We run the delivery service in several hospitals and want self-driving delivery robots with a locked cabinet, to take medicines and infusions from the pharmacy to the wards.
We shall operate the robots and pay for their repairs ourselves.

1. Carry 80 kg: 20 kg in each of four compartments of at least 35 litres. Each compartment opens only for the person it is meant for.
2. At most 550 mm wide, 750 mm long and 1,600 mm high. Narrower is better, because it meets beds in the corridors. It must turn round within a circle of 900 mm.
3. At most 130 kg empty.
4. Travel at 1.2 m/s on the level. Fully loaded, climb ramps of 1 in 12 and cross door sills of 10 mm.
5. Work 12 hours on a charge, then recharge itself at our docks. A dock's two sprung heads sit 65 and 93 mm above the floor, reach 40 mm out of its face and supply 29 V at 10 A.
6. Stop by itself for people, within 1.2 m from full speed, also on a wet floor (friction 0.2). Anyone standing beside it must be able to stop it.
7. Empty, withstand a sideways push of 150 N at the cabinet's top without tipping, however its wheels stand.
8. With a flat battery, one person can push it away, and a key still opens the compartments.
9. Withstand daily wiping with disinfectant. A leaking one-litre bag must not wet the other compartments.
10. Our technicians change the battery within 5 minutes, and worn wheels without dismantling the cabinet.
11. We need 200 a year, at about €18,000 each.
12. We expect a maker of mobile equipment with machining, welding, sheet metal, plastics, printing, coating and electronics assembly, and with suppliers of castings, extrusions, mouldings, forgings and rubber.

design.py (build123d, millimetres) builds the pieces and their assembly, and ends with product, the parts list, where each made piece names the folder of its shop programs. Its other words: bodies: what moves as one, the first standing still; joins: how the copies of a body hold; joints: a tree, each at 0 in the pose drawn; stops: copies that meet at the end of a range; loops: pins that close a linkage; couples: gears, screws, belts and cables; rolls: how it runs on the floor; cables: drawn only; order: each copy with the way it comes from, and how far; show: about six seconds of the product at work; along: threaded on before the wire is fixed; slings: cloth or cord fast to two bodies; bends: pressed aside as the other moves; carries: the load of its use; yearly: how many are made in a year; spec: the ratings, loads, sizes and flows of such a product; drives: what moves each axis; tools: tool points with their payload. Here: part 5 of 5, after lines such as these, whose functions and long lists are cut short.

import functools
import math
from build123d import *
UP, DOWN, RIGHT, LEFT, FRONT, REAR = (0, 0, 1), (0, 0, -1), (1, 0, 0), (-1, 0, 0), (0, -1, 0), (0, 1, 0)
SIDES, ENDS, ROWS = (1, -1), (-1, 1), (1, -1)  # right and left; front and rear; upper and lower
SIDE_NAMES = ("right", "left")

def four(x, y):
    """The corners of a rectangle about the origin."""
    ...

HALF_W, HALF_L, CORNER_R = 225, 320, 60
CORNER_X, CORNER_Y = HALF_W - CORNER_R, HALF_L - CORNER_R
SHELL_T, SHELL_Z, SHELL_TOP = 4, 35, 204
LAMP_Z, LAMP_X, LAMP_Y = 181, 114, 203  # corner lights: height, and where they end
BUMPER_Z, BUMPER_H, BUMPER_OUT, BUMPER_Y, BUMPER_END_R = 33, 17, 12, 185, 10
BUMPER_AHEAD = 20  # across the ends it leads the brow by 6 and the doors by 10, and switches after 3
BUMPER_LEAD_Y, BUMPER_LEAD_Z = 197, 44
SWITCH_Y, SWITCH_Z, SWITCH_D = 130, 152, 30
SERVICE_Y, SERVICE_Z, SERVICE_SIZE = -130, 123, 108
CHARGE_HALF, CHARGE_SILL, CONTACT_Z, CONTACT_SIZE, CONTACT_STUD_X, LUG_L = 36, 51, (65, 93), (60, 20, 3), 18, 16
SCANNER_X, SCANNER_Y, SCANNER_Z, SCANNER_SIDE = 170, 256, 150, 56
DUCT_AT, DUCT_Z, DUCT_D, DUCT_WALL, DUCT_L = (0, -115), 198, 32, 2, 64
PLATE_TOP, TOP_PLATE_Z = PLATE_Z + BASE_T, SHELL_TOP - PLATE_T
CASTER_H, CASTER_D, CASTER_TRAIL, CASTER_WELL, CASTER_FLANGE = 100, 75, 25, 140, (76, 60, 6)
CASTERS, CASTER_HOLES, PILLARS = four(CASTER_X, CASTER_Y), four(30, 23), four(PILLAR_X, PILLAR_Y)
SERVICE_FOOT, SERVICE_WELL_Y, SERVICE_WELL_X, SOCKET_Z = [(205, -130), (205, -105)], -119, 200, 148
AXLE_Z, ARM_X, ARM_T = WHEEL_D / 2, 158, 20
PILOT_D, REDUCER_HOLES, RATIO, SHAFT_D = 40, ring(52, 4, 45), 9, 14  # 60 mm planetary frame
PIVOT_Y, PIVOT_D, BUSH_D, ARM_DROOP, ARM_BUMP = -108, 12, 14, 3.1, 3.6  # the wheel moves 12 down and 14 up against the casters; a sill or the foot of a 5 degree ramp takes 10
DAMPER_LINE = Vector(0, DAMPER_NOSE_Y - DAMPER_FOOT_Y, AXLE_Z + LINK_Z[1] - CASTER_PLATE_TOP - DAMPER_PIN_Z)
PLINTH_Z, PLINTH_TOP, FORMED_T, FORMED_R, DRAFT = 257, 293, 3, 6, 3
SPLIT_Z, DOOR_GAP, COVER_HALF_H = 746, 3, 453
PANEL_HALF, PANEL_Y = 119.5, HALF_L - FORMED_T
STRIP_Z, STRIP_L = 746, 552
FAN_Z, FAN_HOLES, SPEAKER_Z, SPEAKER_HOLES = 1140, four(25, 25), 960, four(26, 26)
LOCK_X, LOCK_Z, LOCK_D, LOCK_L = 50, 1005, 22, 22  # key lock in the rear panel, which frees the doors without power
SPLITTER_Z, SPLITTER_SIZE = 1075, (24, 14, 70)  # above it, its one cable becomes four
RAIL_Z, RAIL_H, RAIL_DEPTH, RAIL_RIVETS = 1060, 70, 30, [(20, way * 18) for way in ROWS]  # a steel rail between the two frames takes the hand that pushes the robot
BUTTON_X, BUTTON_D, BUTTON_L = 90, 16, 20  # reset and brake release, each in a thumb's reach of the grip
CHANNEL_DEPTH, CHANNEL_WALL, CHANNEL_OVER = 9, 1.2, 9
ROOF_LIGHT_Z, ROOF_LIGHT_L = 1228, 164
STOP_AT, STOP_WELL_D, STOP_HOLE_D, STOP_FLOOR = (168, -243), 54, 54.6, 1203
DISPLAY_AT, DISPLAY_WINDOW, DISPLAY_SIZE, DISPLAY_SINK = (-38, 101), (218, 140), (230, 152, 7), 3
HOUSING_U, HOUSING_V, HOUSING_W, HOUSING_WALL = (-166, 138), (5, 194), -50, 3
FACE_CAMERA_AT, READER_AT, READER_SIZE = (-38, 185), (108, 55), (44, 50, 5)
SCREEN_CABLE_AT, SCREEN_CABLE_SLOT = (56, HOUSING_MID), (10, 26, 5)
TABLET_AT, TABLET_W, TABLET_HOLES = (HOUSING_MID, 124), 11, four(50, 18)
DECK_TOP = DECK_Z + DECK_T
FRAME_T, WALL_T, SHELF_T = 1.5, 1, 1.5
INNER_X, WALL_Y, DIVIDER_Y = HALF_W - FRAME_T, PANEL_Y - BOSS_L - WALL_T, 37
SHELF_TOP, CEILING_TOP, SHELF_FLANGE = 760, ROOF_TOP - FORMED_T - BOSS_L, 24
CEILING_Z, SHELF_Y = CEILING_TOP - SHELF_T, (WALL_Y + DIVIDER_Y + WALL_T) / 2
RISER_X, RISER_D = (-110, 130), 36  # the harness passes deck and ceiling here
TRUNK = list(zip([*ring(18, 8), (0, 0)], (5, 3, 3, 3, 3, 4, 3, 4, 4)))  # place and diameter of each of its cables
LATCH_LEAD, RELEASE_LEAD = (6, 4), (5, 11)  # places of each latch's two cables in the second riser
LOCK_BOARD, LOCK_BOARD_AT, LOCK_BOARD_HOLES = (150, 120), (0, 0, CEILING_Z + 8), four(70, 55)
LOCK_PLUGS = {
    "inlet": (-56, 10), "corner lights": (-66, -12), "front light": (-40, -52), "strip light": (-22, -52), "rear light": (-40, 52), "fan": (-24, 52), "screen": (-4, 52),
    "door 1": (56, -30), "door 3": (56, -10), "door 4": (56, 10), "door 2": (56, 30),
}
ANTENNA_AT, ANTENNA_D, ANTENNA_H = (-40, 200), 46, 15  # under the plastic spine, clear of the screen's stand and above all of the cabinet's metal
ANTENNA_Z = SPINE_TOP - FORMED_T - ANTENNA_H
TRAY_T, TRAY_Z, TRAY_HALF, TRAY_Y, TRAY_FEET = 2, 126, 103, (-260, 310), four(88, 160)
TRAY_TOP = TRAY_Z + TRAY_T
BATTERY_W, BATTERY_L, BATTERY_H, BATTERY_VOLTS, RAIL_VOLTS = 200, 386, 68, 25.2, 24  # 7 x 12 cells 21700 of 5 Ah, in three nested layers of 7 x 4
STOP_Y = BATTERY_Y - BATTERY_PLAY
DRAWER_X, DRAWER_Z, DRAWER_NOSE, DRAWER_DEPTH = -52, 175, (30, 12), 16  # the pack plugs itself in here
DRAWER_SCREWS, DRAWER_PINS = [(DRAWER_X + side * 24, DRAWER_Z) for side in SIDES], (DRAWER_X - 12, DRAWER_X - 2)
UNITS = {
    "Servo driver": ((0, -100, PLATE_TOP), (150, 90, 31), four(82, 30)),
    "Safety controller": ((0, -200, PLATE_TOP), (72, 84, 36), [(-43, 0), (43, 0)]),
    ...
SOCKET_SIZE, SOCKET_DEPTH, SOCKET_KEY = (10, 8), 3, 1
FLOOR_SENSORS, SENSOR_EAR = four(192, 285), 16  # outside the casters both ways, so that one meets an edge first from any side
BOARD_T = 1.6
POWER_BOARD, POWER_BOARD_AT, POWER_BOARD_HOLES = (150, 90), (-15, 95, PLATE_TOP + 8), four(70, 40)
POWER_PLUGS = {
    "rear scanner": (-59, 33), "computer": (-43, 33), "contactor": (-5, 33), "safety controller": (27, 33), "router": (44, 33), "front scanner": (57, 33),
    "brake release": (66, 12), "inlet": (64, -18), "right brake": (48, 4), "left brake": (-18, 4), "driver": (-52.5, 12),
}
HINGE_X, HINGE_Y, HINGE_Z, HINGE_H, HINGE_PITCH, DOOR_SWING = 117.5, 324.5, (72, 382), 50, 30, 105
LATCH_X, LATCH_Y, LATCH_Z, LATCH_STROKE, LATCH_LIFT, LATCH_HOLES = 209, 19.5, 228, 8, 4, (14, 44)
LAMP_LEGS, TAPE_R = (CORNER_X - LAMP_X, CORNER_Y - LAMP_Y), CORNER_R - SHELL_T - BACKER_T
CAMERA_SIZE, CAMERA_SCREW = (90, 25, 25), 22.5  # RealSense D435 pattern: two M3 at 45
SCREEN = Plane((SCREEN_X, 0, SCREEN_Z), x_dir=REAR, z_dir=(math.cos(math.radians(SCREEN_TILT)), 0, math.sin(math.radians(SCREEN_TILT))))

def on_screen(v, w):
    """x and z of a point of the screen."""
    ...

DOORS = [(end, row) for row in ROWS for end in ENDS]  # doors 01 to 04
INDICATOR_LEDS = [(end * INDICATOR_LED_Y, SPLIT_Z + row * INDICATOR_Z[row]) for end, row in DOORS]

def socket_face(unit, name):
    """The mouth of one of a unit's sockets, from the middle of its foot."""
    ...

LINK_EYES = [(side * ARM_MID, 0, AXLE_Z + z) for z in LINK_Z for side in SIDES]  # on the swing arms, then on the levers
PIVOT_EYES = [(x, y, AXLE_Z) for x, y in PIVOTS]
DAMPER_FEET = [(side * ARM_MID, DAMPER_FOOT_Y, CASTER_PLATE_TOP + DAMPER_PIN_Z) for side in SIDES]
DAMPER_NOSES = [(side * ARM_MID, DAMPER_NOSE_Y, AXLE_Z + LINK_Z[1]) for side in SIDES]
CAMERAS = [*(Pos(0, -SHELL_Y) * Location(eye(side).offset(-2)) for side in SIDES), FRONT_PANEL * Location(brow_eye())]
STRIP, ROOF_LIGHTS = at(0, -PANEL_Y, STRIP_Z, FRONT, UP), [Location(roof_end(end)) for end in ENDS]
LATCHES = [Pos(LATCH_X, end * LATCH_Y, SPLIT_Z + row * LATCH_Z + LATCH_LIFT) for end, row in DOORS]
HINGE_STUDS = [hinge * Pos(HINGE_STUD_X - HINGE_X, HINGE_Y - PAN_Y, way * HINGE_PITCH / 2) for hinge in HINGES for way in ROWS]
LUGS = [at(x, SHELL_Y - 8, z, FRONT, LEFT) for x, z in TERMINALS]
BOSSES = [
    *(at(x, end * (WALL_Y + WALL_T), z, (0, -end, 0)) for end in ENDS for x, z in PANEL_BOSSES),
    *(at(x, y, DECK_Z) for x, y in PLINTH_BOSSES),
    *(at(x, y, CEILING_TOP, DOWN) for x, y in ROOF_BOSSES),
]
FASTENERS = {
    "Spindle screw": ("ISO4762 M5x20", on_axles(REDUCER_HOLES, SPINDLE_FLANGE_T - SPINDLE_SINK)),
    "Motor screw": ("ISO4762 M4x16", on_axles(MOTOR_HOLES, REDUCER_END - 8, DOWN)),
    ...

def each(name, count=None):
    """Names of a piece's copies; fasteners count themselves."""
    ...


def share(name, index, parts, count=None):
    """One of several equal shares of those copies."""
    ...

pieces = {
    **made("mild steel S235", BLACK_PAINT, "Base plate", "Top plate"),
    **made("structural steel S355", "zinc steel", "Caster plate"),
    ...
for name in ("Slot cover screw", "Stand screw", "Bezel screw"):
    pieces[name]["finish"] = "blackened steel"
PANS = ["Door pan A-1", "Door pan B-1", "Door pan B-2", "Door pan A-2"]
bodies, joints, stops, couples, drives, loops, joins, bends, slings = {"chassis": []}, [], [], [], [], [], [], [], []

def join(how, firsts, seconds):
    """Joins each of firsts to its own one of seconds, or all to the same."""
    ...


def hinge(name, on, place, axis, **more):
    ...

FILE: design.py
for k, (side, hand) in enumerate(zip(SIDES, SIDE_NAMES)):
    own = lambda *names: [f"{name}-{k + 1}" for name in names]
    arm, lever, link, wheel, rotor, damper, piston = (f"{hand} {name}" for name in ("arm", "lever", "link", "wheel", "rotor", "damper", "damper rod"))
    inner_rings, outer_rings, spacers, cheeks = (share(name, k, 2, 4) for name in ("Bearing inner ring", "Bearing outer ring", "Outer spacer", "Link"))
    for body, corner, piece in ((arm, k, "Swing arm"), (lever, k + 2, "Caster lever")):
        bushes = share("Pivot bush", corner, 4, 8) + share("Link bush", corner, 4, 8) + share("Dowel sleeve", corner, 4, 8)
        bodies[body] = [*own(piece), *bushes, f"Caster plate-{corner + 1}", f"Caster mount-{corner + 1}", *share("Caster plate screw", corner, 4), *share("Caster screw", corner, 4)]
        join("press", bushes, *own(piece))
    bodies[arm] += own("Reducer housing", "Motor stator", "Brake", "Encoder", "Spindle", "Inner spacer", "Circlip", "Bump buffer", "Droop buffer", "Damper fork") + inner_rings + [f"Link {part}-{k + 7}" for part in ("pin", "clip")]
    bodies[arm] += [copy for name in ("Spindle screw", "Motor screw", "Brake screw", "Encoder screw") for copy in share(name, k, 2)]
    bodies[link] = cheeks + [f"Link {part}-{n}" for part in ("pin", "clip") for n in (k + 1, k + 3, k + 5)]
    bodies[damper], bodies[piston] = own("Damper tube"), own("Damper rod")
    bodies[wheel] = own("Wheel hub", "Tyre", "Tyre band", "Drive cap", "Key", "Reducer output") + spacers + outer_rings + share("Hub screw", k, 2)
    bodies[rotor] = own("Motor rotor", "Reducer input", "Clamp screw", "Brake hub", "Brake set screw", "Brake disc", "Encoder disc", "Encoder set screw")
    hinge(arm, "chassis", PIVOT_EYES[k], RIGHT, range=[-ARM_DROOP, ARM_BUMP])  # a flat floor holds it at 0
    hinge(link, arm, LINK_EYES[k], RIGHT)
    hinge(lever, "chassis", PIVOT_EYES[k + 2], RIGHT)
    loops.append({"between": [link, lever], "at": list(LINK_EYES[k + 2]), "axis": list(RIGHT)})
    hinge(damper, arm, DAMPER_FEET[k], RIGHT)
    joints.append({"name": piston, "type": "slide", "on": damper, "moves": piston, "at": list(DAMPER_FEET[k]), "axis": list(DAMPER_LINE.normalized())})  # the buffers end its travel
    loops.append({"between": [piston, link], "at": list(DAMPER_NOSES[k]), "axis": list(RIGHT)})
    for name in (wheel, rotor):
        hinge(name, arm, (side * ARM_X, 0, AXLE_Z), RIGHT)
    stops += [{"joint": arm, "at": ARM_BUMP, "between": own("Bump buffer", "Caster lever")}, {"joint": arm, "at": -ARM_DROOP, "between": [*own("Droop buffer"), "Base plate-1"]}]
    couples.append({"follows": rotor, "drive": wheel, "ratio": RATIO, "between": own("Reducer input", "Reducer output"), "unit": True})
    drives.append({"joint": wheel, "by": own("Motor stator", "Motor rotor"), "rated": 8, "peak": 18, "speed": 834, "brake": True})
    join("press", outer_rings, *own("Wheel hub"))
    join("glue", own("Tyre band"), *own("Wheel hub"))
    join("clamp", own("Reducer input"), *own("Motor rotor"))
    join("snap", own("Circlip"), *own("Spindle"))

for k, (x, y) in enumerate(CASTERS, 1):
    bodies[f"caster {k}"], bodies[f"caster wheel {k}"] = [f"Caster fork-{k}"], [f"Caster wheel-{k}"]
    hinge(f"caster {k}", f"{SIDE_NAMES[x < 0]} {'arm' if y < 0 else 'lever'}", (x, y, CASTER_H), UP)
    hinge(f"caster wheel {k}", f"caster {k}", (x, y - CASTER_TRAIL, CASTER_D / 2), RIGHT)

for k, (end, row) in enumerate(DOORS):
    door, latch, skin, bolt, striker, lens = f"door {k + 1}", f"latch {k + 1}", f"Door skin 0{k + 1}-1", f"Latch bolt-{k + 1}", f"Striker-{k + 1}", f"Indicator lens-{k + 1}"
    leaves, studs = share("Moving hinge leaf", k, 4, 8), share("Hinge stud", k, 4) + share("Striker stud", k, 4) + share("Anchor stud", k, 4)
    strap, anchors = f"Check strap-{k + 1}", [f"Strap anchor-{n}" for n in (k + 1, k + 5)]
    bodies[door], bodies[latch] = [skin, PANS[k], striker, lens, *leaves, *studs, *share("Hinge nut", k, 4), *share("Striker nut", k, 4), anchors[1], *share("Anchor nut", k + 4, 8)], [bolt]
    hinge(door, "chassis", (HINGE_X, end * HINGE_Y, SPLIT_Z), (0, 0, end), range=[0, DOOR_SWING], after={latch: LATCH_STROKE}, holds_by=[bolt, striker])
    joints.append({"name": latch, "type": "slide", "on": "chassis", "moves": latch, "at": list(LATCHES[k].position), "axis": UP, "range": [0, LATCH_STROKE]})
    stops.append({"joint": door, "at": 0, "between": [leaves[0], f"Fixed hinge leaf-{2 * k + 1}"]})
    slings.append([strap, "chassis", door])
    join("tie", [strap] * 2, anchors)
    stops += [{"joint": latch, "at": travel, "between": [bolt, f"Latch-{k + 1}"]} for travel in (0, LATCH_STROKE)]
    drives.append({"joint": latch, "by": [f"Latch-{k + 1}", bolt], "rated": 16, "peak": 16, "speed": 100})  # it is only ever pulsed; gasket, ejector and its own spring ask about 11 N
    bends += [[f"Ejector spring-{k + 1}", PANS[k]], [f"Door gasket-{k + 1}", PANS[k]]]
    join("press", studs, PANS[k])
    join("glue", [skin, lens], PANS[k])

# The service hatch tips out when its lower edge is pushed, and is then lifted away
bodies["service hatch"] = ["Service hatch-1", *each("Hatch magnet")]
joints.append({"name": "service hatch", "type": "slide", "on": "chassis", "moves": "service hatch", "at": [HALF_W, SERVICE_Y, SERVICE_Z], "axis": RIGHT, "range": [0, 40], "loose": True, "holds_by": ["Hatch magnet-1", "Box magnet-1"]})

FRONT_BOSS_NAMES, REAR_BOSS_NAMES = (share("Cover boss", k, 3, len(BOSSES)) for k in (0, 1))
PLINTH_BOSS_NAMES, ROOF_BOSS_NAMES = (share("Cover boss", k, 6, len(BOSSES)) for k in (4, 5))
# The knurled inserts are set hot, not pressed cold
join("press", share("Shell insert", 0, 2) + share("Foot insert", 0, 3), "Camera insert-1")
join("press", share("Shell insert", 1, 2) + share("Foot insert", 1, 3), "Charge block-1")
join("press", share("Foot insert", 2, 3), "Service box-1")
join("press", each("Stand insert"), "Screen housing-1")
# Self-clinching studs and nuts; those in stainless sheet are of the hardened kind
join("press", each("Contact stud") + each("Terminal stud"), each("Charging contact", 2) * 2)
join("press", each("Latch cover clinch nut"), "Front divider-1")
join("press", each("Hinge clinch nut"), "Door frame-1")
join("press", each("Hatch clinch nut") + each("Tray clinch nut"), "Battery tray-1")
join("press", each("Battery plug stud"), "Battery stop-1")
join("press", each("Lock board standoff") + each("Converter stud"), "Ceiling-1")
join("press", each("Grip clinch nut"), "Push rail-1")
join("press", each("Clevis dowel"), "Base plate-1")
join("rests", each("Spill tray", 4), [*each("Shelf", 2), "Deck-1", "Deck-1"])
join("snap", ["Edge trim-1", "Deck grommet-1", "Ceiling grommet-1", "Latch grommet-1"], ["Battery tray-1", "Deck-1", "Ceiling-1", "Ceiling-1"])
join("glue", [*share("Lens backer", 0, 2, 4), "Safety edge-1"], "Front shell-1")
join("glue", [*share("Lens backer", 1, 2, 4), "Safety edge-2", *each("Shell tongue", 2)], "Rear shell-1")
join("glue", each("Corner light", 4) + each("Corner lens", 4), each("Lens backer", 4) * 2)
join("glue", each("Box magnet"), "Service box-1")
join("glue", each("Hatch magnet"), "Service hatch-1")
join("glue", ["Cable duct-1"], "Slot lid-1")
join("glue", each("Door gasket", 4) + each("Door lamp", 4), "Door frame-1")
join("glue", each("Batten", 4), "Left wall-1")
join("glue", FRONT_BOSS_NAMES + ["Strip channel-1", "Camera bracket-1"], "Front panel-1")
join("glue", REAR_BOSS_NAMES, "Rear panel-1")
join("glue", PLINTH_BOSS_NAMES, "Plinth-1")
join("glue", ROOF_BOSS_NAMES + each("Roof channel", 2) + ["Spine cover-1", *each("Stop well", 2)], "Roof-1")
join("glue", ["Strip lens-1", "Strip light-1"], "Strip channel-1")
join("glue", each("Roof lens", 2) + each("Roof light", 2), each("Roof channel", 2) * 2)
join("glue", ["Touch display-1", "Card reader-1", "Face camera-1"], "Screen bezel-1")  # by foam tape, which can be cut to change them
join("glue", ["Antenna-1", "Cable splitter-1"], ["Roof-1", "End wall-2"])


def put(copies, way=UP, travel=60):
    return {"put": [copies] if isinstance(copies, str) else copies, "from": [round(v, 4) for v in way], "travel": travel}


def threaded_in(copies, *moves):
    """A step whose way out, from its place, is several straight moves."""
    return {"put": [copies] if isinstance(copies, str) else copies, "path": [list(move) for move in moves]}


def fasten(name, index=0, parts=1, travel=30, way=1):
    """Steps that set a share of one kind of fastener, each along its own axis."""
    places, ways = dict(zip(each(name), FASTENERS[name][1])), {}
    for copy in share(name, index, parts):
        ways.setdefault(tuple(round(way * v, 4) for v in places[copy].z_axis.direction), []).append(copy)
    return [put(copies, axis, travel) for axis, copies in ways.items()]


def group(name, first, *steps):
    return {"group": name, "steps": [{"put": [first]}, *steps]}


def bush_steps(corner):
    out = SIDES[corner % 2]
    return [put([f"{name} bush-{2 * corner + m}" for name in ("Pivot", "Link")], (way * out, 0, 0)) for m, way in enumerate(ROWS, 1)]


def pivot_steps(corner, name):
    """A swing arm or lever drops into its clevis, and is pinned."""
    n = corner + 1
    return [put(name, UP, 180), put(f"Pivot pin-{n}", (SIDES[corner % 2], 0, 0), 110), put(f"Pivot clip-{n}", UP, 100), *fasten("Pivot set screw", corner, 4, 90)]


def drive_steps(k):
    out, inward, n = (SIDES[k], 0, 0), (-SIDES[k], 0, 0), k + 1
    bearing = lambda m: [f"Bearing inner ring-{2 * k + m}", f"Bearing outer ring-{2 * k + m}"]
    return [
        group(f"wheel {n}", f"Wheel hub-{n}", put([f"Tyre-{n}", f"Tyre band-{n}"], out), put(bearing(1), out), put([f"Inner spacer-{n}", f"Outer spacer-{2 * k + 1}"], out), put(bearing(2), out)),
        group(
            f"drive {n}", f"Swing arm-{n}", *bush_steps(k),
            put([f"Reducer housing-{n}", f"Reducer output-{n}", f"Reducer input-{n}"], inward, 100), put(f"Key-{n}", REAR, 120), put(f"Spindle-{n}", out, 80), *fasten("Spindle screw", k, 2, 80),
            put([f"Motor stator-{n}", f"Motor rotor-{n}"], inward), *fasten("Motor screw", k, 2, 110), *fasten("Clamp screw", k, 2, 50),
            put(f"Brake hub-{n}", inward), *fasten("Brake set screw", k, 2), put([f"Brake-{n}", f"Brake disc-{n}"], inward), *fasten("Brake screw", k, 2, 50),
            put([f"Encoder-{n}", f"Encoder disc-{n}"], inward), *fasten("Encoder screw", k, 2), *fasten("Encoder set screw", k, 2),
            put(f"@wheel {n}", out), put(f"Circlip-{n}", out), put(f"Outer spacer-{2 * k + 2}", out), put(f"Drive cap-{n}", out, 70), *fasten("Hub screw", k, 2),
            put(f"Droop buffer-{n}", DOWN, 90), put(f"Bump buffer-{n}", UP, 90),
        ),
        group(f"lever {n}", f"Caster lever-{n}", *bush_steps(k + 2)),
        *pivot_steps(k, f"@drive {n}"), *pivot_steps(k + 2, f"@lever {n}"),
        put(share("Link", k, 2, 4), UP, 100), put([f"Link pin-{n}", f"Link pin-{n + 2}"], inward, 50), put([f"Link clip-{n}", f"Link clip-{n + 2}"], FRONT, 100),
    ]


def caster_steps(k):
    """The caster's screws go in from below, so it can be changed through its well."""
    caster = [f"Caster {part}-{k + 1}" for part in ("mount", "fork", "wheel")]
    fork = [put(f"Damper fork-{k + 1}", UP, 120)] if CASTERS[k][1] < 0 else []
    return [
        put(share("Dowel sleeve", k, 4, 8), UP, 120), put(f"Caster plate-{k + 1}", UP, 120), *fork, *fasten("Caster plate screw", k, 4, 130),
        put(caster, DOWN, 110), *fasten("Caster screw", k, 4, 110),
    ]


def damper_steps(k):
    pins, clips = ([f"Link {part}-{n}" for n in (k + 5, k + 7)] for part in ("pin", "clip"))
    return [put([f"Damper tube-{k + 1}", f"Damper rod-{k + 1}"], UP, 100), put(pins, (-SIDES[k], 0, 0), 50), put(clips, FRONT, 100)]


def scanner_group(k):
    return group(f"scanner {k + 1}", f"Scanner bracket-{k + 1}", put(f"Laser scanner-{k + 1}"), *fasten("Scanner screw", k, 2, 60))


def lamp_steps(end):
    """The two corner lights of a shell."""
    steps = []
    for k, side in enumerate(SIDES, 2 + end):
        steps += [threaded_in(f"{name}-{k}", (-side * 20, -end * 20, 0), (0, 0, 60)) for name in ("Lens backer", "Corner light")]
        steps.append(put(f"Corner lens-{k}", Vector(side, end).normalized(), 120))
    return steps


def divider_steps(k):
    latches = [put([f"Latch-{m}", f"Latch bolt-{m}"], (0, -ENDS[k], 0)) for m in (k + 1, k + 3)]
    return [*latches, *fasten("Latch screw", k, 4), *fasten("Latch screw", k + 2, 4), put(f"Shelf-{k + 1}", (0, ENDS[k], 0)), *fasten("Divider rivet", k, 2, 240)]


def door_steps(k):
    """The door slides into the slots of its hinges with the bolt drawn back; once it is swung open, their nuts are tightened, and the strap is threaded through its anchors and crimped."""
    end, inward = DOORS[k][0], (0, -DOORS[k][0], 0)
    return [
        group(
            f"door {k + 1}", PANS[k], *fasten("Hinge stud", k, 4, way=-1), *fasten("Striker stud", k, 4, way=-1), *fasten("Anchor stud", k, 4, way=-1),
            put(f"Door skin 0{k + 1}-1", (0.7071, 0.7071 * end, 0), 200), put(f"Indicator lens-{k + 1}", RIGHT),
            put([f"Striker-{k + 1}", f"Strap anchor-{k + 5}"], LEFT, 130), *fasten("Striker nut", k, 4, 130), *fasten("Anchor nut", k + 4, 8, 130), put(share("Hinge nut", k, 4), inward, 340),
        ),
        {**put(f"@door {k + 1}", RIGHT, 140), "aside": {f"Latch bolt-{k + 1}": [0, 0, LATCH_STROKE]}},
        {"put": [f"Check strap-{k + 1}"], "in_place": "threaded"},
    ]


SCREEN_OUT, SCREEN_IN = tuple(SCREEN.z_dir), tuple(-SCREEN.z_dir)
order = [
    # The chassis is built on a trestle, which leaves its underside open to the driver
    {"put": ["Base plate-1"]},
    *fasten("Clevis dowel"), put(each("Clevis", 4)), *fasten("Clevis screw"), *drive_steps(0), *drive_steps(1), *(step for k in range(4) for step in caster_steps(k)), *damper_steps(0), *damper_steps(1),
    put([f"{name}-1" for name, (place, _, _) in UNITS.items() if place[2] == PLATE_TOP] + each("Floor sensor", 4), UP, 170), *fasten("Unit screw", travel=170),
    put(each("Power board standoff", 4), UP, 170), put("Power board-1", UP, 170), *fasten("Power board screw", travel=170),
    put(each("Spacer", 4) + each("Pillar", 4), UP, 170), *fasten("Spacer screw", travel=50), *fasten("Pillar screw", travel=50),
    put(["Right side bracket-1", "Left side bracket-1"], UP, 220), *fasten("Side foot screw", travel=220),
    group("service box", "Service box-1", *fasten("Foot insert", 2, 3), *fasten("Box magnet"), put("Charger socket-1", RIGHT), put("Charger socket nut-1", LEFT)),
    *(group(f"contact {k + 1}", f"Charging contact-{k + 1}", *fasten("Contact stud", k, 2, way=-1), *fasten("Terminal stud", k, 2, way=-1)) for k in range(2)),
    group(
        "charge block", "Charge block-1", *fasten("Shell insert", 1, 2), *fasten("Foot insert", 1, 3), put("@contact 1", REAR), put("@contact 2", REAR),
        *fasten("Contact nut"), *fasten("Terminal nut"), put(each("Ring lug", 2), FRONT), *fasten("Lug nut"),
    ),
    group("camera insert", "Camera insert-1", *fasten("Shell insert", 0, 2), *fasten("Foot insert", 0, 3), put(["Depth camera-1", "Depth camera-2"], UP, 110), *fasten("Camera screw", 0, 3), *fasten("Camera screw", 1, 3)),
    put("@service box", RIGHT), put("@charge block", REAR), put("@camera insert", FRONT), *fasten("Foot screw", travel=50),
    group("battery stop", "Battery stop-1", *fasten("Battery plug stud", way=-1), put(["Battery plug-1", *each("Battery contact", 2)], FRONT), *fasten("Battery plug nut")),
    group("tray", "Battery tray-1", *fasten("Hatch clinch nut"), *fasten("Tray clinch nut"), put("Edge trim-1"), put("@battery stop"), put(["Computer-1", "Router-1", "Main fuse-1"]), *fasten("Tray unit screw", travel=80)),
    put("@tray", UP, 150), *fasten("Tray screw", travel=130), scanner_group(0), scanner_group(1),
    group("top plate", "Top plate-1", put("@scanner 1", DOWN), put("@scanner 2", DOWN), *fasten("Scanner foot screw", travel=80)),
    put("@top plate", UP, 130), put(each("Post", 4), UP, 70), put(["Slot cover-1", "Slot lid-1"], UP, 130), *fasten("Slot cover screw", travel=130), put("Cable duct-1", UP, 130),
    group("divider 1", "Front divider-1", *fasten("Latch cover clinch nut"), put(each("Latch cover", 2), FRONT), *fasten("Latch cover screw"), *divider_steps(0)),
    group("divider 2", "Rear divider-1", *divider_steps(1)),
    # The covers' bosses are screwed to the ceiling and the end walls on the bench, and the covers are bonded to them in place; those screws, inside the locked compartments, free them for service
    group(
        "ceiling", "Ceiling-1", *fasten("Lock board standoff", way=-1), *fasten("Converter stud", way=-1),
        put(share("Strap anchor", 0, 4, 8), DOWN), *fasten("Anchor screw", 0, 2, 40), *fasten("Anchor nut", 0, 4),
        put(["Lock board-1", "Cabinet converter-1", "Ceiling grommet-1", "Latch grommet-1"]), *fasten("Lock board screw"), *fasten("Converter nut", travel=40),
        put(ROOF_BOSS_NAMES), *fasten("Roof screw"),
    ),
    group("front wall", "End wall-1", put(FRONT_BOSS_NAMES, FRONT), *fasten("Panel screw", 0, 2), put("@divider 1", REAR), *fasten("Wall rivet", 0, 4, 80)),
    group("rear wall", "End wall-2", put([*REAR_BOSS_NAMES, "Cable splitter-1"], REAR), *fasten("Panel screw", 1, 2), put("@divider 2", FRONT), *fasten("Wall rivet", 2, 4, 80)),
    group("door frame", "Door frame-1", *fasten("Hinge clinch nut", travel=20), put(each("Door lamp", 4), LEFT, 140), put(each("Ejector spring", 4) + each("Door gasket", 4), RIGHT), *fasten("Ejector rivet")),
    group("plinth", "Plinth-1", put(PLINTH_BOSS_NAMES)),
    group("deck", "Deck-1", put("Deck grommet-1"), put("@plinth", DOWN), *fasten("Plinth screw")),
    # The cabinet is riveted up on the base, round its harness
    put("@deck", UP, 80), *fasten("Deck screw"), put("@front wall", UP, 80), put("@rear wall", UP, 80), *fasten("Deck end rivet", travel=80),
    put("@ceiling"), *fasten("Wall rivet", 1, 4, 80), *fasten("Wall rivet", 3, 4, 80), put("@door frame", RIGHT, 160), put("Wall frame-1", LEFT, 160),
    *fasten("Deck side rivet"), *fasten("Frame rivet"), *fasten("Tab rivet"), *fasten("Lip rivet", travel=80),
    group("push rail", "Push rail-1", *fasten("Grip clinch nut", travel=40)), put("@push rail", REAR), *fasten("Rail rivet", travel=20),
    threaded_in(share("Strap anchor", 1, 4, 8), (-10, 0, 0), (0, 0, -40), (60, 0, 0)), *fasten("Anchor screw", 1, 2), threaded_in(share("Anchor nut", 1, 4), (-15, 0, 0), (0, 0, -40), (60, 0, 0)),
    *(threaded_in([f"{name}-{k + 1}" for name in ("Fixed hinge leaf", "Moving hinge leaf", "Hinge pin")], (-30, 0, 0), (0, DOORS[k // 2][0] * 60, 0)) for k in range(8)),
    *(threaded_in(share("Hinge screw", k, 2), (-12, 0, 0), (0, end * 60, 0)) for k, end in enumerate(ENDS)),
    group("strip light", "Strip channel-1", put("Strip light-1", FRONT, 20)),
    group("brow camera", "Camera bracket-1", put("Depth camera-3", tuple(CAMERAS[2].z_axis.direction)), *fasten("Camera screw", 2, 3)),
    group("front panel", "Front panel-1", put("@strip light", REAR, 70), put("@brow camera", REAR, 80), put("Strip lens-1", FRONT)),
    group(
        "rear panel", "Rear panel-1", put(["Fan-1", "Speaker-1"], FRONT), *fasten("Fan screw"), *fasten("Speaker screw"), *fasten("Rear panel nut", travel=60),
        put(["Key lock-1", "Brake release button-1", "Reset button-1"], REAR), put(["Key lock nut-1", "Brake release nut-1", "Reset nut-1"], FRONT),
    ),
    put("@front panel", FRONT, 90), put("@rear panel", REAR, 90), put("Push grip-1", REAR), *fasten("Grip screw"),
    group("left wall", "Left wall-1", put(each("Batten", 4), RIGHT, 140)), put("@left wall", LEFT, 140), *fasten("Batten screw", travel=500),
    group("bezel", "Screen bezel-1", put(["Touch display-1", "Card reader-1", "Face camera-1"], SCREEN_IN)),
    group(
        "screen", "Screen housing-1", *fasten("Stand insert"), put("Screen stand-1", SCREEN_IN), *fasten("Stand screw"), *fasten("Housing screw", travel=60),
        put("Screen computer-1", SCREEN_OUT), *fasten("Screen computer screw"), put("@bezel", SCREEN_OUT), *fasten("Bezel screw", travel=60),
    ),
    *(group(f"roof light {k + 1}", f"Roof channel-{k + 1}", put(f"Roof light-{k + 1}", tuple(light.z_axis.direction), 20)) for k, light in enumerate(ROOF_LIGHTS)),
    group(
        "roof", "Roof-1", put(["Spine cover-1", *each("Stop well", 2)]), put("Antenna-1", DOWN),
        *(step for k, end in enumerate(ENDS) for step in (threaded_in(f"@roof light {k + 1}", (0, -end * 20, 0), (0, 0, -100)), put(f"Roof lens-{k + 1}", tuple(ROOF_LIGHTS[k].z_axis.direction)))),
        put(each("Stop button body", 2) + each("Emergency stop button", 2), UP, 100), put(each("Stop button nut", 2), DOWN), put("@screen"), *fasten("Stand foot screw", travel=110),
    ),
    put("@roof", UP, 80), threaded_in(each("Spill tray", 4), (0, 0, 28), (460, 0, 0)),
    *(step for k in range(4) for step in door_steps(k)),
    # The base's shells go on last, by screws from outside, so that they come off first for service; their leads are plugged in with the shell 100 short of home
    group(
        "rear shell", "Rear shell-1", *lamp_steps(1), put(each("Shell tongue", 2), FRONT, 80), put("Safety edge-2", REAR, 160),
        put(["Main switch-1", "Main switch knob-1"], RIGHT), put("Main switch nut-1", LEFT),
    ),
    group("front shell", "Front shell-1", *lamp_steps(-1), put("Safety edge-1", FRONT, 160)),
    put("@rear shell", REAR, 320), put("@front shell", FRONT, 400), *fasten("Side screw"), *fasten("Shell screw"),
    put("Battery-1", REAR, 420), put("Battery hatch-1", REAR), *fasten("Hatch screw"),
    group("service hatch", "Service hatch-1", *fasten("Hatch magnet")), put("@service hatch", RIGHT),
]


def cable(d, colour, *corners, arm=None, bend=4):
    """A cable round these corners, in bends of so many diameters; with arm, its first leg starts on that swing arm."""
    points = [Vector(corner) for corner in corners]
    ways = [(b - a).normalized() for a, b in zip(points, points[1:])]
    through = [(points[0], ways[0])]
    for point, a, b in zip(points[1:], ways, ways[1:]):
        half = math.radians(a.get_angle(b)) / 2
        leg, bulge = bend * d * math.tan(half), bend * d * (1 / math.cos(half) - 1)
        through += [(point - a * leg, a), (point + (b - a).normalized() * bulge, (a + b).normalized()), (point + b * leg, b)]
    through.append((points[-1], ways[-1]))
    return {"d": d, "finish": f"{colour} rubber", "through": [[arm if arm and not k else "chassis", [round(v, 2) for v in point], [round(v, 3) for v in way]] for k, (point, way) in enumerate(through)]}


def plug(name, z):
    """Up from a plug of one of the two boards, to the height z."""
    (x, y, under), plugs = (POWER_BOARD_AT, POWER_PLUGS) if z < SHELL_TOP else (LOCK_BOARD_AT, LOCK_PLUGS)
    u, v = plugs[name]
    return (x + u, y + v, under + BOARD_T), (x + u, y + v, z)


def into(name, z, aside=0):
    return [(x, y + aside, height) for x, y, height in plug(name, z)[::-1]]


def leave(unit, name, to):
    """From the floor of a unit's socket straight out, to this x, y or z."""
    face = socket_face(unit, name)
    floor = Vector(UNITS[unit][0]) + face.origin - face.z_dir * SOCKET_DEPTH
    return [tuple(floor), tuple(to if round(way) else v for v, way in zip(floor, face.z_dir))]


def enter(unit, name, to):
    return leave(unit, name, to)[::-1]


def over_motors(x, z):
    """One lane between the brakes, from the rear to the front."""
    return (x, 38, z), (x, -40, z)


def edge_lead(side):
    """A safety edge's lead, through a service loop to the lane behind a pillar."""
    y, z = BUMPER_LEAD_Y, BUMPER_LEAD_Z
    return [(side * u, side * v, w) for u, v, w in ((HALF_W, y, z), (208, y, z), (208, y, 125), (177, y - 12, 125), (177, y - 12, z), (177, 143, z))]


def trunk(k, low, high):
    """One of nine places in the harness that rises through the duct and the centre upright."""
    (u, v), _ = TRUNK[k]
    heading = (Vector(RISER_X[0], 0) - Vector(DUCT_AT)).normalized()
    z = (PLINTH_Z + DECK_TOP) / 2 - heading.dot(Vector(u, v))
    return [(DUCT_AT[0] + u, DUCT_AT[1] + v, height) for height in (low, z)] + [(RISER_X[0] + u, v, height) for height in (z, high)]


def to_button(side):
    """Over the rear wall, and down to a button in the rear panel."""
    return [(side * BUTTON_X, y, z) for y, z in ((230, BAY_Z - 7), (275, BAY_Z - 7), (275, RAIL_Z + 2), (HALF_L - BUTTON_L, RAIL_Z + 2))]


def in_screen(*points):
    return [SCREEN.from_local_coords(point) for point in points]

def up_the_stand(aside, z):
    x, y = SCREEN_CABLE_AT
    return (x, y + aside, z), (x, y + aside, on_screen(TABLET_AT[1] - 22, HOUSING_W + TABLET_W + 0.5)[1])


FUSE_TOP, BRANCH_TOP = (UNITS[name][0][2] + UNITS[name][1][2] for name in ("Main fuse", "Branch fuse"))
PLUS_X, MINUS_X = DRAWER_PINS
DRAWER_Y, BAY_Z = STOP_Y - TRAY_T - DRAWER_DEPTH, CEILING_TOP + 36
HIGH_LANE, LOW_LANE, FLOOR_LANE, SIDE_LANE = TRAY_Z - 7, TRAY_Z - 12.5, PLATE_TOP + 2, TRAY_Z + 14
TAPE_X, TAPE_Y = CORNER_X + TAPE_R - 2.4, CORNER_Y + TAPE_R - 2.4
TAPE_END_X, TAPE_END_Y, STRIP_Y = LAMP_X + 6, LAMP_Y + 6, CHANNEL_DEPTH - 2 - PANEL_Y
SPLITTER_Y, AT_STOP = WALL_Y + WALL_T + SPLITTER_SIZE[1] / 2, [(x, STOP_AT[1]) for x in (85, STOP_AT[0] - 11)]
SWITCH_LOOP = [(118, 195), (168, 195), (168, SWITCH_Y), (HALF_W - 36, SWITCH_Y)]  # round the rear pillar

#   25.2 V, 40 A: battery, battery plug, main fuse, main switch; then through the contactor to the servo driver's power stage (6 mm2)
#   24 V, 8 A, for the base: from the contactor's live side through a 10 A branch fuse and the converter to the power board (1.5 mm2). Its three 2 A fuses feed the scanners and router;
#     the computer and the servo driver's logic; the safety controller, contactor coil and brakes. They draw 2.6 A in all, so a short gets nearly three times its fuse's rating
#   24 V, 8 A, for the cabinet: through the second 10 A branch fuse and the trunk (1.5 mm2) to a converter of its own and the lock board, 4.9 A at most;
#     each of that board's ten outlets has a resettable 1.1 A fuse, and no fault in the cabinet reaches the base's rail
#   5 V, 1 A: converter on the power board, for the router; 5 V, 1 A: converter on the lock board, for its logic
#   24 V, 0.3 Ah: standby battery, kept charged from the power board by its own step-up charger (29 V, 15 mA); it holds both brakes open for half an hour, with the pack flat or out
#   29.2 V, 10 A: charging contacts and hand charger, each through its own diode in the charge guard and its 15 A fuse, to the pack's charge port; so the bare contacts are never live from inside
# Stop circuit
#   The safety controller reads, in two channels each: both stop buttons in series, release button, both safety edges, both scanners' field outputs, the second output of both encoders, and the slope switch
#   From the wheels' speed and direction it picks each scanner's field set, over a lead of its own. Only the field on the side that the robot moves to counts, so it can back away from a wall
#   A stop takes 0.12 s of delay and a ramp of 0.9 m/s2, which the loaded tyres give at a friction of 0.2; each field is 0.3 m longer, for a foot under the scan plane and the scanner's error:
#     to 1.2 m/s ahead: stop 0.95 m, field 1.3 m; to 0.6 m/s ahead: 0.28 m, 0.6 m; to 0.3 m/s ahead, astern, or turning (all round): 0.09 m, 0.4 m
#     on a slope over 1 degree, 0.3 m/s at most: 0.5 m down a wet 5 degree ramp, field 0.8 m
#     docking, astern at 0.05 m/s at most: the rear field is muted, and the safety edge stops the robot in 8 of its 17 mm of overtravel. The computer asks for it over CAN; any more speed ends the mute
#   A field that is entered: the controller opens the driver's stop input and watches the ramp; the robot goes on 2 s after the field is clear
#   Stop button, release button, safety edge, too much speed or a missed ramp: safe stop 1. At rest, or at once if the ramp is missed, its first channel (RUN) drops the contactor and the brakes' supply,
#     and its second the driver's safe torque off. This stays latched until the cause is gone, the contactor's mirror contact proves it open, and the reset button is pressed and let go
#   The contactor closes once, at reset, on a precharged driver, and stays closed at ordinary halts; there the driver's brake output (HOLD) drops the brake relay, and the brakes park the robot
#   Brake release: standby battery, release button, brakes; it works while it is held, with a stop button down too, and leaves the drives dead until the reset
# Loads and inputs
#   Motors, 8 A rated and 20 A peak, with Hall sensors, and their encoders' first outputs: one channel each of the servo driver
#   Scanners and screen computer: Ethernet to the router; depth cameras and inertial unit: USB to the computer; battery, safety controller and servo driver: CAN to the computer
#   Floor sensors: inputs of the servo driver. The brow camera finds a stair at full speed; they stop the robot short of one at 0.3 m/s, the limit in reverse, at lifts and near stairs
#   Latches, door switches, door lamps, light tapes and fan: lock board, on RS-485 from the screen computer, which drives the speaker
# Mean power, 94 W: computer 20, scanners 8, cameras 6, router 3, screen computer 5, display 3, driver's logic 3, safety controller 5, small sensors 2, lights and fan 10, contactor 4,
#   converters' losses 8, drives and brakes 17 (50 for a third of the time). 12 hours take 1128 Wh, and leave a quarter of the pack
# On each board, plugs of one kind have one pin-out, so a lead that fits a wrong plug does no harm
# Each lead ends in a keyed plug, and is tied down every 150 mm; the trunk is made up as one harness, with its plugs at both ends, and those to the shells have service loops; plugs and ties are not drawn
cables = [
    # Traction
    cable(5, "red", (PLUS_X, DRAWER_Y, DRAWER_Z), (PLUS_X, -150, DRAWER_Z), (PLUS_X, -150, FUSE_TOP)),
    cable(5, "red", (-26, -150, FUSE_TOP), (-26, -150, DRAWER_Z), (118, -150, DRAWER_Z), *((x, y, SWITCH_Z + 7) for x, y in SWITCH_LOOP)),
    cable(5, "red", (28, 180, 79), (72, 180, 79), (72, 95, 79), (114, 95, 79), (114, 95, SWITCH_Z - 7), *((x, y, SWITCH_Z - 7) for x, y in SWITCH_LOOP)),
    cable(5, "red", (0, 163, 79), (0, 40, 79), *enter("Servo driver", "plus", -10)),
    cable(5, "black", (MINUS_X, DRAWER_Y, DRAWER_Z), *enter("Servo driver", "minus", DRAWER_Z)),
    # Converter
    cable(3, "red", (-18, 207, 76), (-18, 228, 76), (-18, 228, BRANCH_TOP)),
    cable(3, "red", (18, 228, BRANCH_TOP), *enter("Converter", "plus", 228)),
    cable(3, "black", *leave("Servo driver", "return", HIGH_LANE), (10, 38, HIGH_LANE), (21, 140, HIGH_LANE), *enter("Converter", "minus", 215)),
    cable(5, "black", *leave("Converter", "out", 220), (66, 150, 102), (66, 110, 102), *into("inlet", 102)),
    # Cabinet converter
    cable(3, "red", (6, 228, BRANCH_TOP), (6, 228, HIGH_LANE), (-4, 150, HIGH_LANE), (-4, 38, HIGH_LANE), *trunk(2, HIGH_LANE, BAY_Z), (-135, -10, BAY_Z), *enter("Cabinet converter", "plus", -55)),
    cable(3, "black", *leave("Servo driver", "cabinet return", 90), *trunk(4, 112, BAY_Z - 14), *enter("Cabinet converter", "minus", -40)),
    cable(5, "black", *leave("Cabinet converter", "out", -40), *into("inlet", BAY_Z + 4)),
    # Charging
    *(
        cable(3, colour, *leave("Charge guard", name, high), (x, -118, high), (x, y, high), (x, y, 112), (drop, y, 112), *((lug * Pos(u, 0, 2)).position for u in (-drop - CONTACT_STUD_X, LUG_L)))
        for colour, name, lug, x, y, high, drop in zip(("black", "red"), ("dock minus", "dock plus"), LUGS, (-110, -116), (278, 288), (SIDE_LANE + 14, SIDE_LANE + 20), (-62, -50))
    ),
    cable(5, "black", (SERVICE_WELL_X - 16, SERVICE_WELL_Y, SOCKET_Z), (159, SERVICE_WELL_Y, SOCKET_Z), (175, -180, 193), (-198, -180, 193), *enter("Charge guard", "hand charger", 150)),
    cable(5, "black", *leave("Charge guard", "pack", 168), (-120, -138, 168), (-105, DRAWER_Y + 2.6, DRAWER_Z), (DRAWER_X - 18, DRAWER_Y + 2.6, DRAWER_Z)),
    # Supplies from the power board
    cable(4, "black", *plug("computer", HIGH_LANE), (-58, 68, HIGH_LANE), (-12, 42, HIGH_LANE), (-12, -60, HIGH_LANE), (-16, -112, HIGH_LANE), *enter("Computer", "supply", -112)),
    cable(3, "black", *plug("driver", HIGH_LANE), (-67, 66, HIGH_LANE), *over_motors(-17, HIGH_LANE), *enter("Servo driver", "logic", HIGH_LANE)),
    cable(3, "black", *plug("router", HIGH_LANE), *over_motors(17, HIGH_LANE), (13, -106, HIGH_LANE), *enter("Router", "supply", 13)),
    cable(3, "black", *plug("front scanner", 112), (124, 70, 112), (124, 70, SIDE_LANE), (124, -185, SIDE_LANE), (128, -214, 160), (SCANNER_X - 20, 20 - SCANNER_Y, 160)),
    cable(3, "black", *plug("rear scanner", 92), (-123, 85, 100), (-123, 85, 160), (-123, 209, 160), (20 - SCANNER_X, SCANNER_Y - 20, 160)),
    # Stop circuit
    cable(4, "yellow", *plug("safety controller", HIGH_LANE), *over_motors(4, HIGH_LANE), (5, -80, 112), (8, -140, 95), *enter("Safety controller", "board", 95)),
    cable(3, "yellow", *leave("Servo driver", "torque off", 92), *enter("Safety controller", "torque off", 92)),
    cable(4, "yellow", *plug("contactor", 72), (-20, 163, 72)),
    cable(4, "yellow", *leave("Safety controller", "stop button", 101), *trunk(8, 101, BAY_Z + 24), (-75, -68, BAY_Z - 6), *((x, y, BAY_Z - 6) for x, y in AT_STOP)),
    cable(4, "yellow", *((x, y, BAY_Z - 16) for x, y in ((STOP_AT[0], STOP_AT[1] + 11), (STOP_AT[0], -210), (155, -170), (155, -STOP_AT[1]), (11 - STOP_AT[0], -STOP_AT[1])))),
    cable(4, "yellow", *leave("Safety controller", "reset", 105), *trunk(7, 105, BAY_Z + 10), (-70, 2, BAY_Z + 10), *to_button(1)),
    cable(3, "yellow", *((side * (BUTTON_X - 4), y, RAIL_Z - 4) for side in SIDES for y in (HALF_L - BUTTON_L, 284)[::side])),
    cable(3, "yellow", (97, 56, 42), (97, 46, 42), (89, 30, 42), (89, -35, 42), (100, -58, 42), (100, -122, 42), (96, -138, 53), *enter("Safety controller", "slope", 57)),
    cable(3, "yellow", *edge_lead(-1), (-90, -143, BUMPER_LEAD_Z), *enter("Safety controller", "front edge", -57)),
    cable(3, "yellow", *edge_lead(1), *((x, y, BUMPER_LEAD_Z) for x, y in ((84, 143), (84, -35), (95, -58), (95, -138))), *enter("Safety controller", "rear edge", 57)),
    cable(3, "yellow", (SCANNER_X - 20, 20 - SCANNER_Y, 173), (120, -206, 173), (116, -190, 132), (116, -92, 138), (116, -92, 112), (70, -92, 112), *enter("Safety controller", "front scanner", 105)),
    cable(3, "yellow", (20 - SCANNER_X, SCANNER_Y - 20, 173), (-130, 216, 173), (-130, 70, 173), (-130, 70, LOW_LANE), (-10, 42, LOW_LANE), (-10, -60, LOW_LANE), (-24, -100, LOW_LANE), *enter("Safety controller", "rear scanner", 105)),
    # Field sets
    cable(3, "yellow", (SCANNER_X - 20, 20 - SCANNER_Y, 167), (124, -210, 167), (120, -195, 126), (120, -100, 132), (120, -100, 103), (76, -110, 112), *enter("Safety controller", "front fields", 105)),
    cable(
        3, "yellow", (20 - SCANNER_X, SCANNER_Y - 20, 180), (-126, 212, 180), (-126, 76, 180), (-126, 76, LOW_LANE), (-4, 48, LOW_LANE), (-4, -60, LOW_LANE), (-5, -100, 97), (-14, -150, 100),
        *enter("Safety controller", "rear fields", 100),
    ),
    # Brake release
    cable(3, "yellow", *plug("brake release", LOW_LANE), (16, 38, LOW_LANE), *enter("Standby battery", "board", LOW_LANE)),
    cable(3, "yellow", *leave("Standby battery", "button", 109), (-5, -160, 109), *trunk(6, 109, BAY_Z + 1), (-82, -16, BAY_Z + 1), *to_button(-1)),
    # Data
    cable(3, "purple", (-40, DRAWER_Y, DRAWER_Z), *enter("Servo driver", "battery", DRAWER_Z)),
    cable(3, "purple", leave("Servo driver", "computer", 0)[0], *enter("Computer", "CAN", -126)),
    cable(3, "purple", leave("Servo driver", "controller", 0)[0], leave("Safety controller", "CAN", 0)[0]),
    cable(3, "grey", (105, 70, 52), (105, 70, 90), (109, 50, SIDE_LANE), (109, -185, SIDE_LANE), *enter("Computer", "inertial unit", 109)),
    cable(5, "blue", *leave("Router", "computer", 192), (130, -135, 192), *enter("Computer", "router", 130)),
    cable(5, "blue", (SCANNER_X - 20, 20 - SCANNER_Y, 186), (112, -198, 186), *enter("Router", "front scanner", 186)),
    cable(5, "blue", (20 - SCANNER_X, SCANNER_Y - 20, 193), (-112, 198, 193), (-112, -135, 193), *enter("Router", "rear scanner", 193)),
    cable(5, "blue", leave("Router", "screen", 0)[0], *trunk(0, TRAY_TOP + 9, BAY_Z + 30), *up_the_stand(-7, BAY_Z + 30)),
    cable(3, "black", *leave("Router", "antenna", 176), *trunk(1, 176, BAY_Z - 8), (-106, 90, BAY_Z - 8), (*ANTENNA_AT, BAY_Z - 8), (*ANTENNA_AT, ANTENNA_Z)),
    cable(4, "grey", leave("Computer", "brow camera", 0)[0], *trunk(5, TRAY_TOP + 32, BAY_Z + 8), (-63, -282, BAY_Z + 8), (-63, -282, 1100), *((CAMERAS[2] * Pos(x, 0, -12.5)).position for x in (-63, -45))),
    # Lights, fan and speaker
    cable(
        3, "white", *((x, y, LAMP_Z - 2) for x, y in ((-TAPE_X, -TAPE_END_Y), (-213, -55), (-185, -55), (-185, DUCT_AT[1]))),
        *trunk(3, 185, BAY_Z - 20), (-144, 4, BAY_Z - 20), (-135, -24, BAY_Z - 20), (-95, -16, BAY_Z - 20), *into("corner lights", BAY_Z - 12),
    ),
    cable(3, "white", (-TAPE_END_X, -TAPE_Y, LAMP_Z), (TAPE_END_X, -TAPE_Y, LAMP_Z)),
    *(
        cable(3, "white", *((side * x, y, LAMP_Z + z) for x, y, z in ((TAPE_X, -TAPE_END_Y, 3), (213, 45, 5), (185, 45, 7), (185, -25, 10), (213, -25, 12), (213, 170, 12), (TAPE_X, TAPE_END_Y, 3))))
        for side in SIDES
    ),
    cable(3, "white", *plug("strip light", BAY_Z), (-22, -280, BAY_Z), (0, -280, 440), (0, STRIP_Y, 440), (0, STRIP_Y, STRIP_Z - STRIP_L / 2)),
    cable(3, "black", *plug("fan", BAY_Z), (-20, 308, BAY_Z), (-20, 308, FAN_Z + 30)),
    cable(3, "black", (0, HALF_L - FORMED_T - 21, SPEAKER_Z + 18), (0, 280, SPEAKER_Z + 60), (0, 280, BAY_Z), (50, 60, BAY_Z + 30), *up_the_stand(7, BAY_Z + 30)),
    # Screen
    cable(5, "black", *plug("screen", BAY_Z + 18), *up_the_stand(0, BAY_Z + 18)),
    cable(2, "grey", *in_screen((28, 130, -32), (55, 130, -32), (55, 130, -DISPLAY_SINK - DISPLAY_SIZE[2]))),
    cable(2, "grey", *in_screen((28, 116, -32), (READER_AT[0], 100, -32), (*READER_AT, -30), (*READER_AT, -DISPLAY_SINK - READER_SIZE[2]))),
    cable(2, "grey", *in_screen((FACE_CAMERA_AT[0], 144, -32), (*FACE_CAMERA_AT, -32), (*FACE_CAMERA_AT, -12.5))),
    # Bowden cable from the key lock to its splitter
    cable(3, "black", (LOCK_X, HALF_L - LOCK_L, LOCK_Z), (LOCK_X, SPLITTER_Y, LOCK_Z), (LOCK_X, SPLITTER_Y, SPLITTER_Z), bend=9),
]
for side, hand, camera, light, end, name in zip(SIDES, SIDE_NAMES, CAMERAS, ROOF_LIGHTS, ENDS, ("front light", "rear light")):
    usb, tape = (camera * Pos(CAMERA_SIZE[0] / 2, 0, -12.5)).position, (light * Pos(end * ROOF_LIGHT_L / 2, 0, 2 - CHANNEL_DEPTH)).position
    cables += [
        cable(6, "orange", (side * 64, -27, 92), (side * 64, -75, 102), *enter("Servo driver", f"{hand} motor", 99), arm=f"{hand} arm"),
        cable(4, "green", (side * 14, -20, 85), (side * 14, -90, 98), *enter("Servo driver", f"{hand} encoder", 92), arm=f"{hand} arm"),
        cable(4, "yellow", (side * 14, -19, 77), (side * 14, -72, 77), (side * 24, -100, 80), *enter("Safety controller", f"{hand} encoder", 94), arm=f"{hand} arm"),
        cable(3, "black", (side * 33, 28, 85), (side * 33, 70, 101), *into(f"{hand} brake", 92), arm=f"{hand} arm"),
        cable(3.5, "grey", usb, usb + Vector(0, 0, 28), *enter("Computer", f"{hand} camera", -290)),
        cable(3, "white", *plug(name, BAY_Z), (-101, end * 270, BAY_Z), (-101, tape.Y, BAY_Z), (-101, tape.Y, tape.Z), tape),
    ]
for (side, end), sensor in zip(four(1, 1), FLOOR_SENSORS):
    lane = [(194, 205), (171, 175), (171, 131), (121, 131), *[(121, -60)] * (end > 0)]  # outside the caster's circle, and in between pillar and clevis
    cables.append(cable(
        3, "grey", (*sensor, PLATE_TOP + 14), (*sensor, 70), (side * 197, end * 245, 70), *((side * x, end * y, FLOOR_LANE) for x, y in lane), *enter("Servo driver", f"{SIDE_NAMES[side < 0]} floor {end}", side * 110),
    ))
for k, ((end, row), latch, (y, z)) in enumerate(zip(DOORS, LATCHES, INDICATOR_LEDS), 1):
    lead, pull = ((RISER_X[1] + row * u, end * v) for u, v in (LATCH_LEAD, RELEASE_LEAD))
    top, seat = BAY_Z - 8 + 3 * row, latch.position
    on_splitter, on_latch = (LOCK_X + 4.8 * row + 2.4 * end, SPLITTER_Y), (LATCH_X - 7, seat.Y)
    cables += [
        cable(4, "grey", *plug(f"door {k}", top), (100, lead[1], top), (*lead, top), (*lead, seat.Z + 110), (lead[0], seat.Y, seat.Z + 30), (LATCH_X - 13, seat.Y, seat.Z + 30)),
        # Bowden cable from the splitter
        cable(3, "black", (*on_splitter, SPLITTER_Z + SPLITTER_SIZE[2]), (*on_splitter, BAY_Z + 14), (*pull, BAY_Z + 14), (*pull, seat.Z + 155), (*on_latch, seat.Z + 90), (*on_latch, seat.Z + 54), bend=10),
        cable(2, "grey", (LATCH_X - 13, y, seat.Z + 10), (LATCH_X - 28, y, seat.Z + 10), (LATCH_X - 28, y, z), (INNER_X - 8, y, z)),
    ]

product = {
    "name": "Hospital delivery robot",
    "yearly": 200,
    "pieces": pieces,
    "bodies": bodies,
    "joins": joins,
    "joints": joints,
    "stops": stops,
    "couples": couples,
    "loops": loops,
    "bends": bends,
    "slings": slings,
    "drives": drives,
    "rolls": {"along": FRONT, "wheels": [[f"{hand} wheel", f"Tyre-{k}"] for k, hand in enumerate(SIDE_NAMES, 1)] + [[f"caster wheel {k}", f"Caster wheel-{k}"] for k in range(1, 5)]},
    "tools": [{"on": "Deck-1", "at": [0, 0, DECK_TOP], "payload_kg": 40}, *({"on": f"Shelf-{k}", "at": [0, end * SHELF_Y, SHELF_TOP], "payload_kg": 20} for k, end in enumerate(ENDS, 1))],  # 80 kg, 20 in each compartment
    "carries": [{"on": ["Deck-1"], "newtons": 400}, {"on": ["Shelf-1"], "newtons": 200}, {"on": ["Shelf-2"], "newtons": 200}],
    "cables": cables,
    "order": order,
    "show": [
        {"light": True, "seconds": 0.4},
        {"move": {"roll": 700}, "seconds": 2},
        {"move": {f"latch {k}": LATCH_STROKE for k in range(1, 5)}, "seconds": 0.3},
        {"move": {f"door {k}": DOOR_SWING for k in range(1, 5)}, "seconds": 1.5},
        {"move": {f"door {k}": 0 for k in range(1, 5)}, "seconds": 1.3},
        {"move": {f"latch {k}": 0 for k in range(1, 5)}, "seconds": 0.3},
    ],
    "spec": {"grams": 100000, "size": [2 * (HALF_W + BUMPER_OUT), 2 * (HALF_L + BUMPER_AHEAD), 1433], "volts": BATTERY_VOLTS, "watts": 94, "run_hours": 12},
}
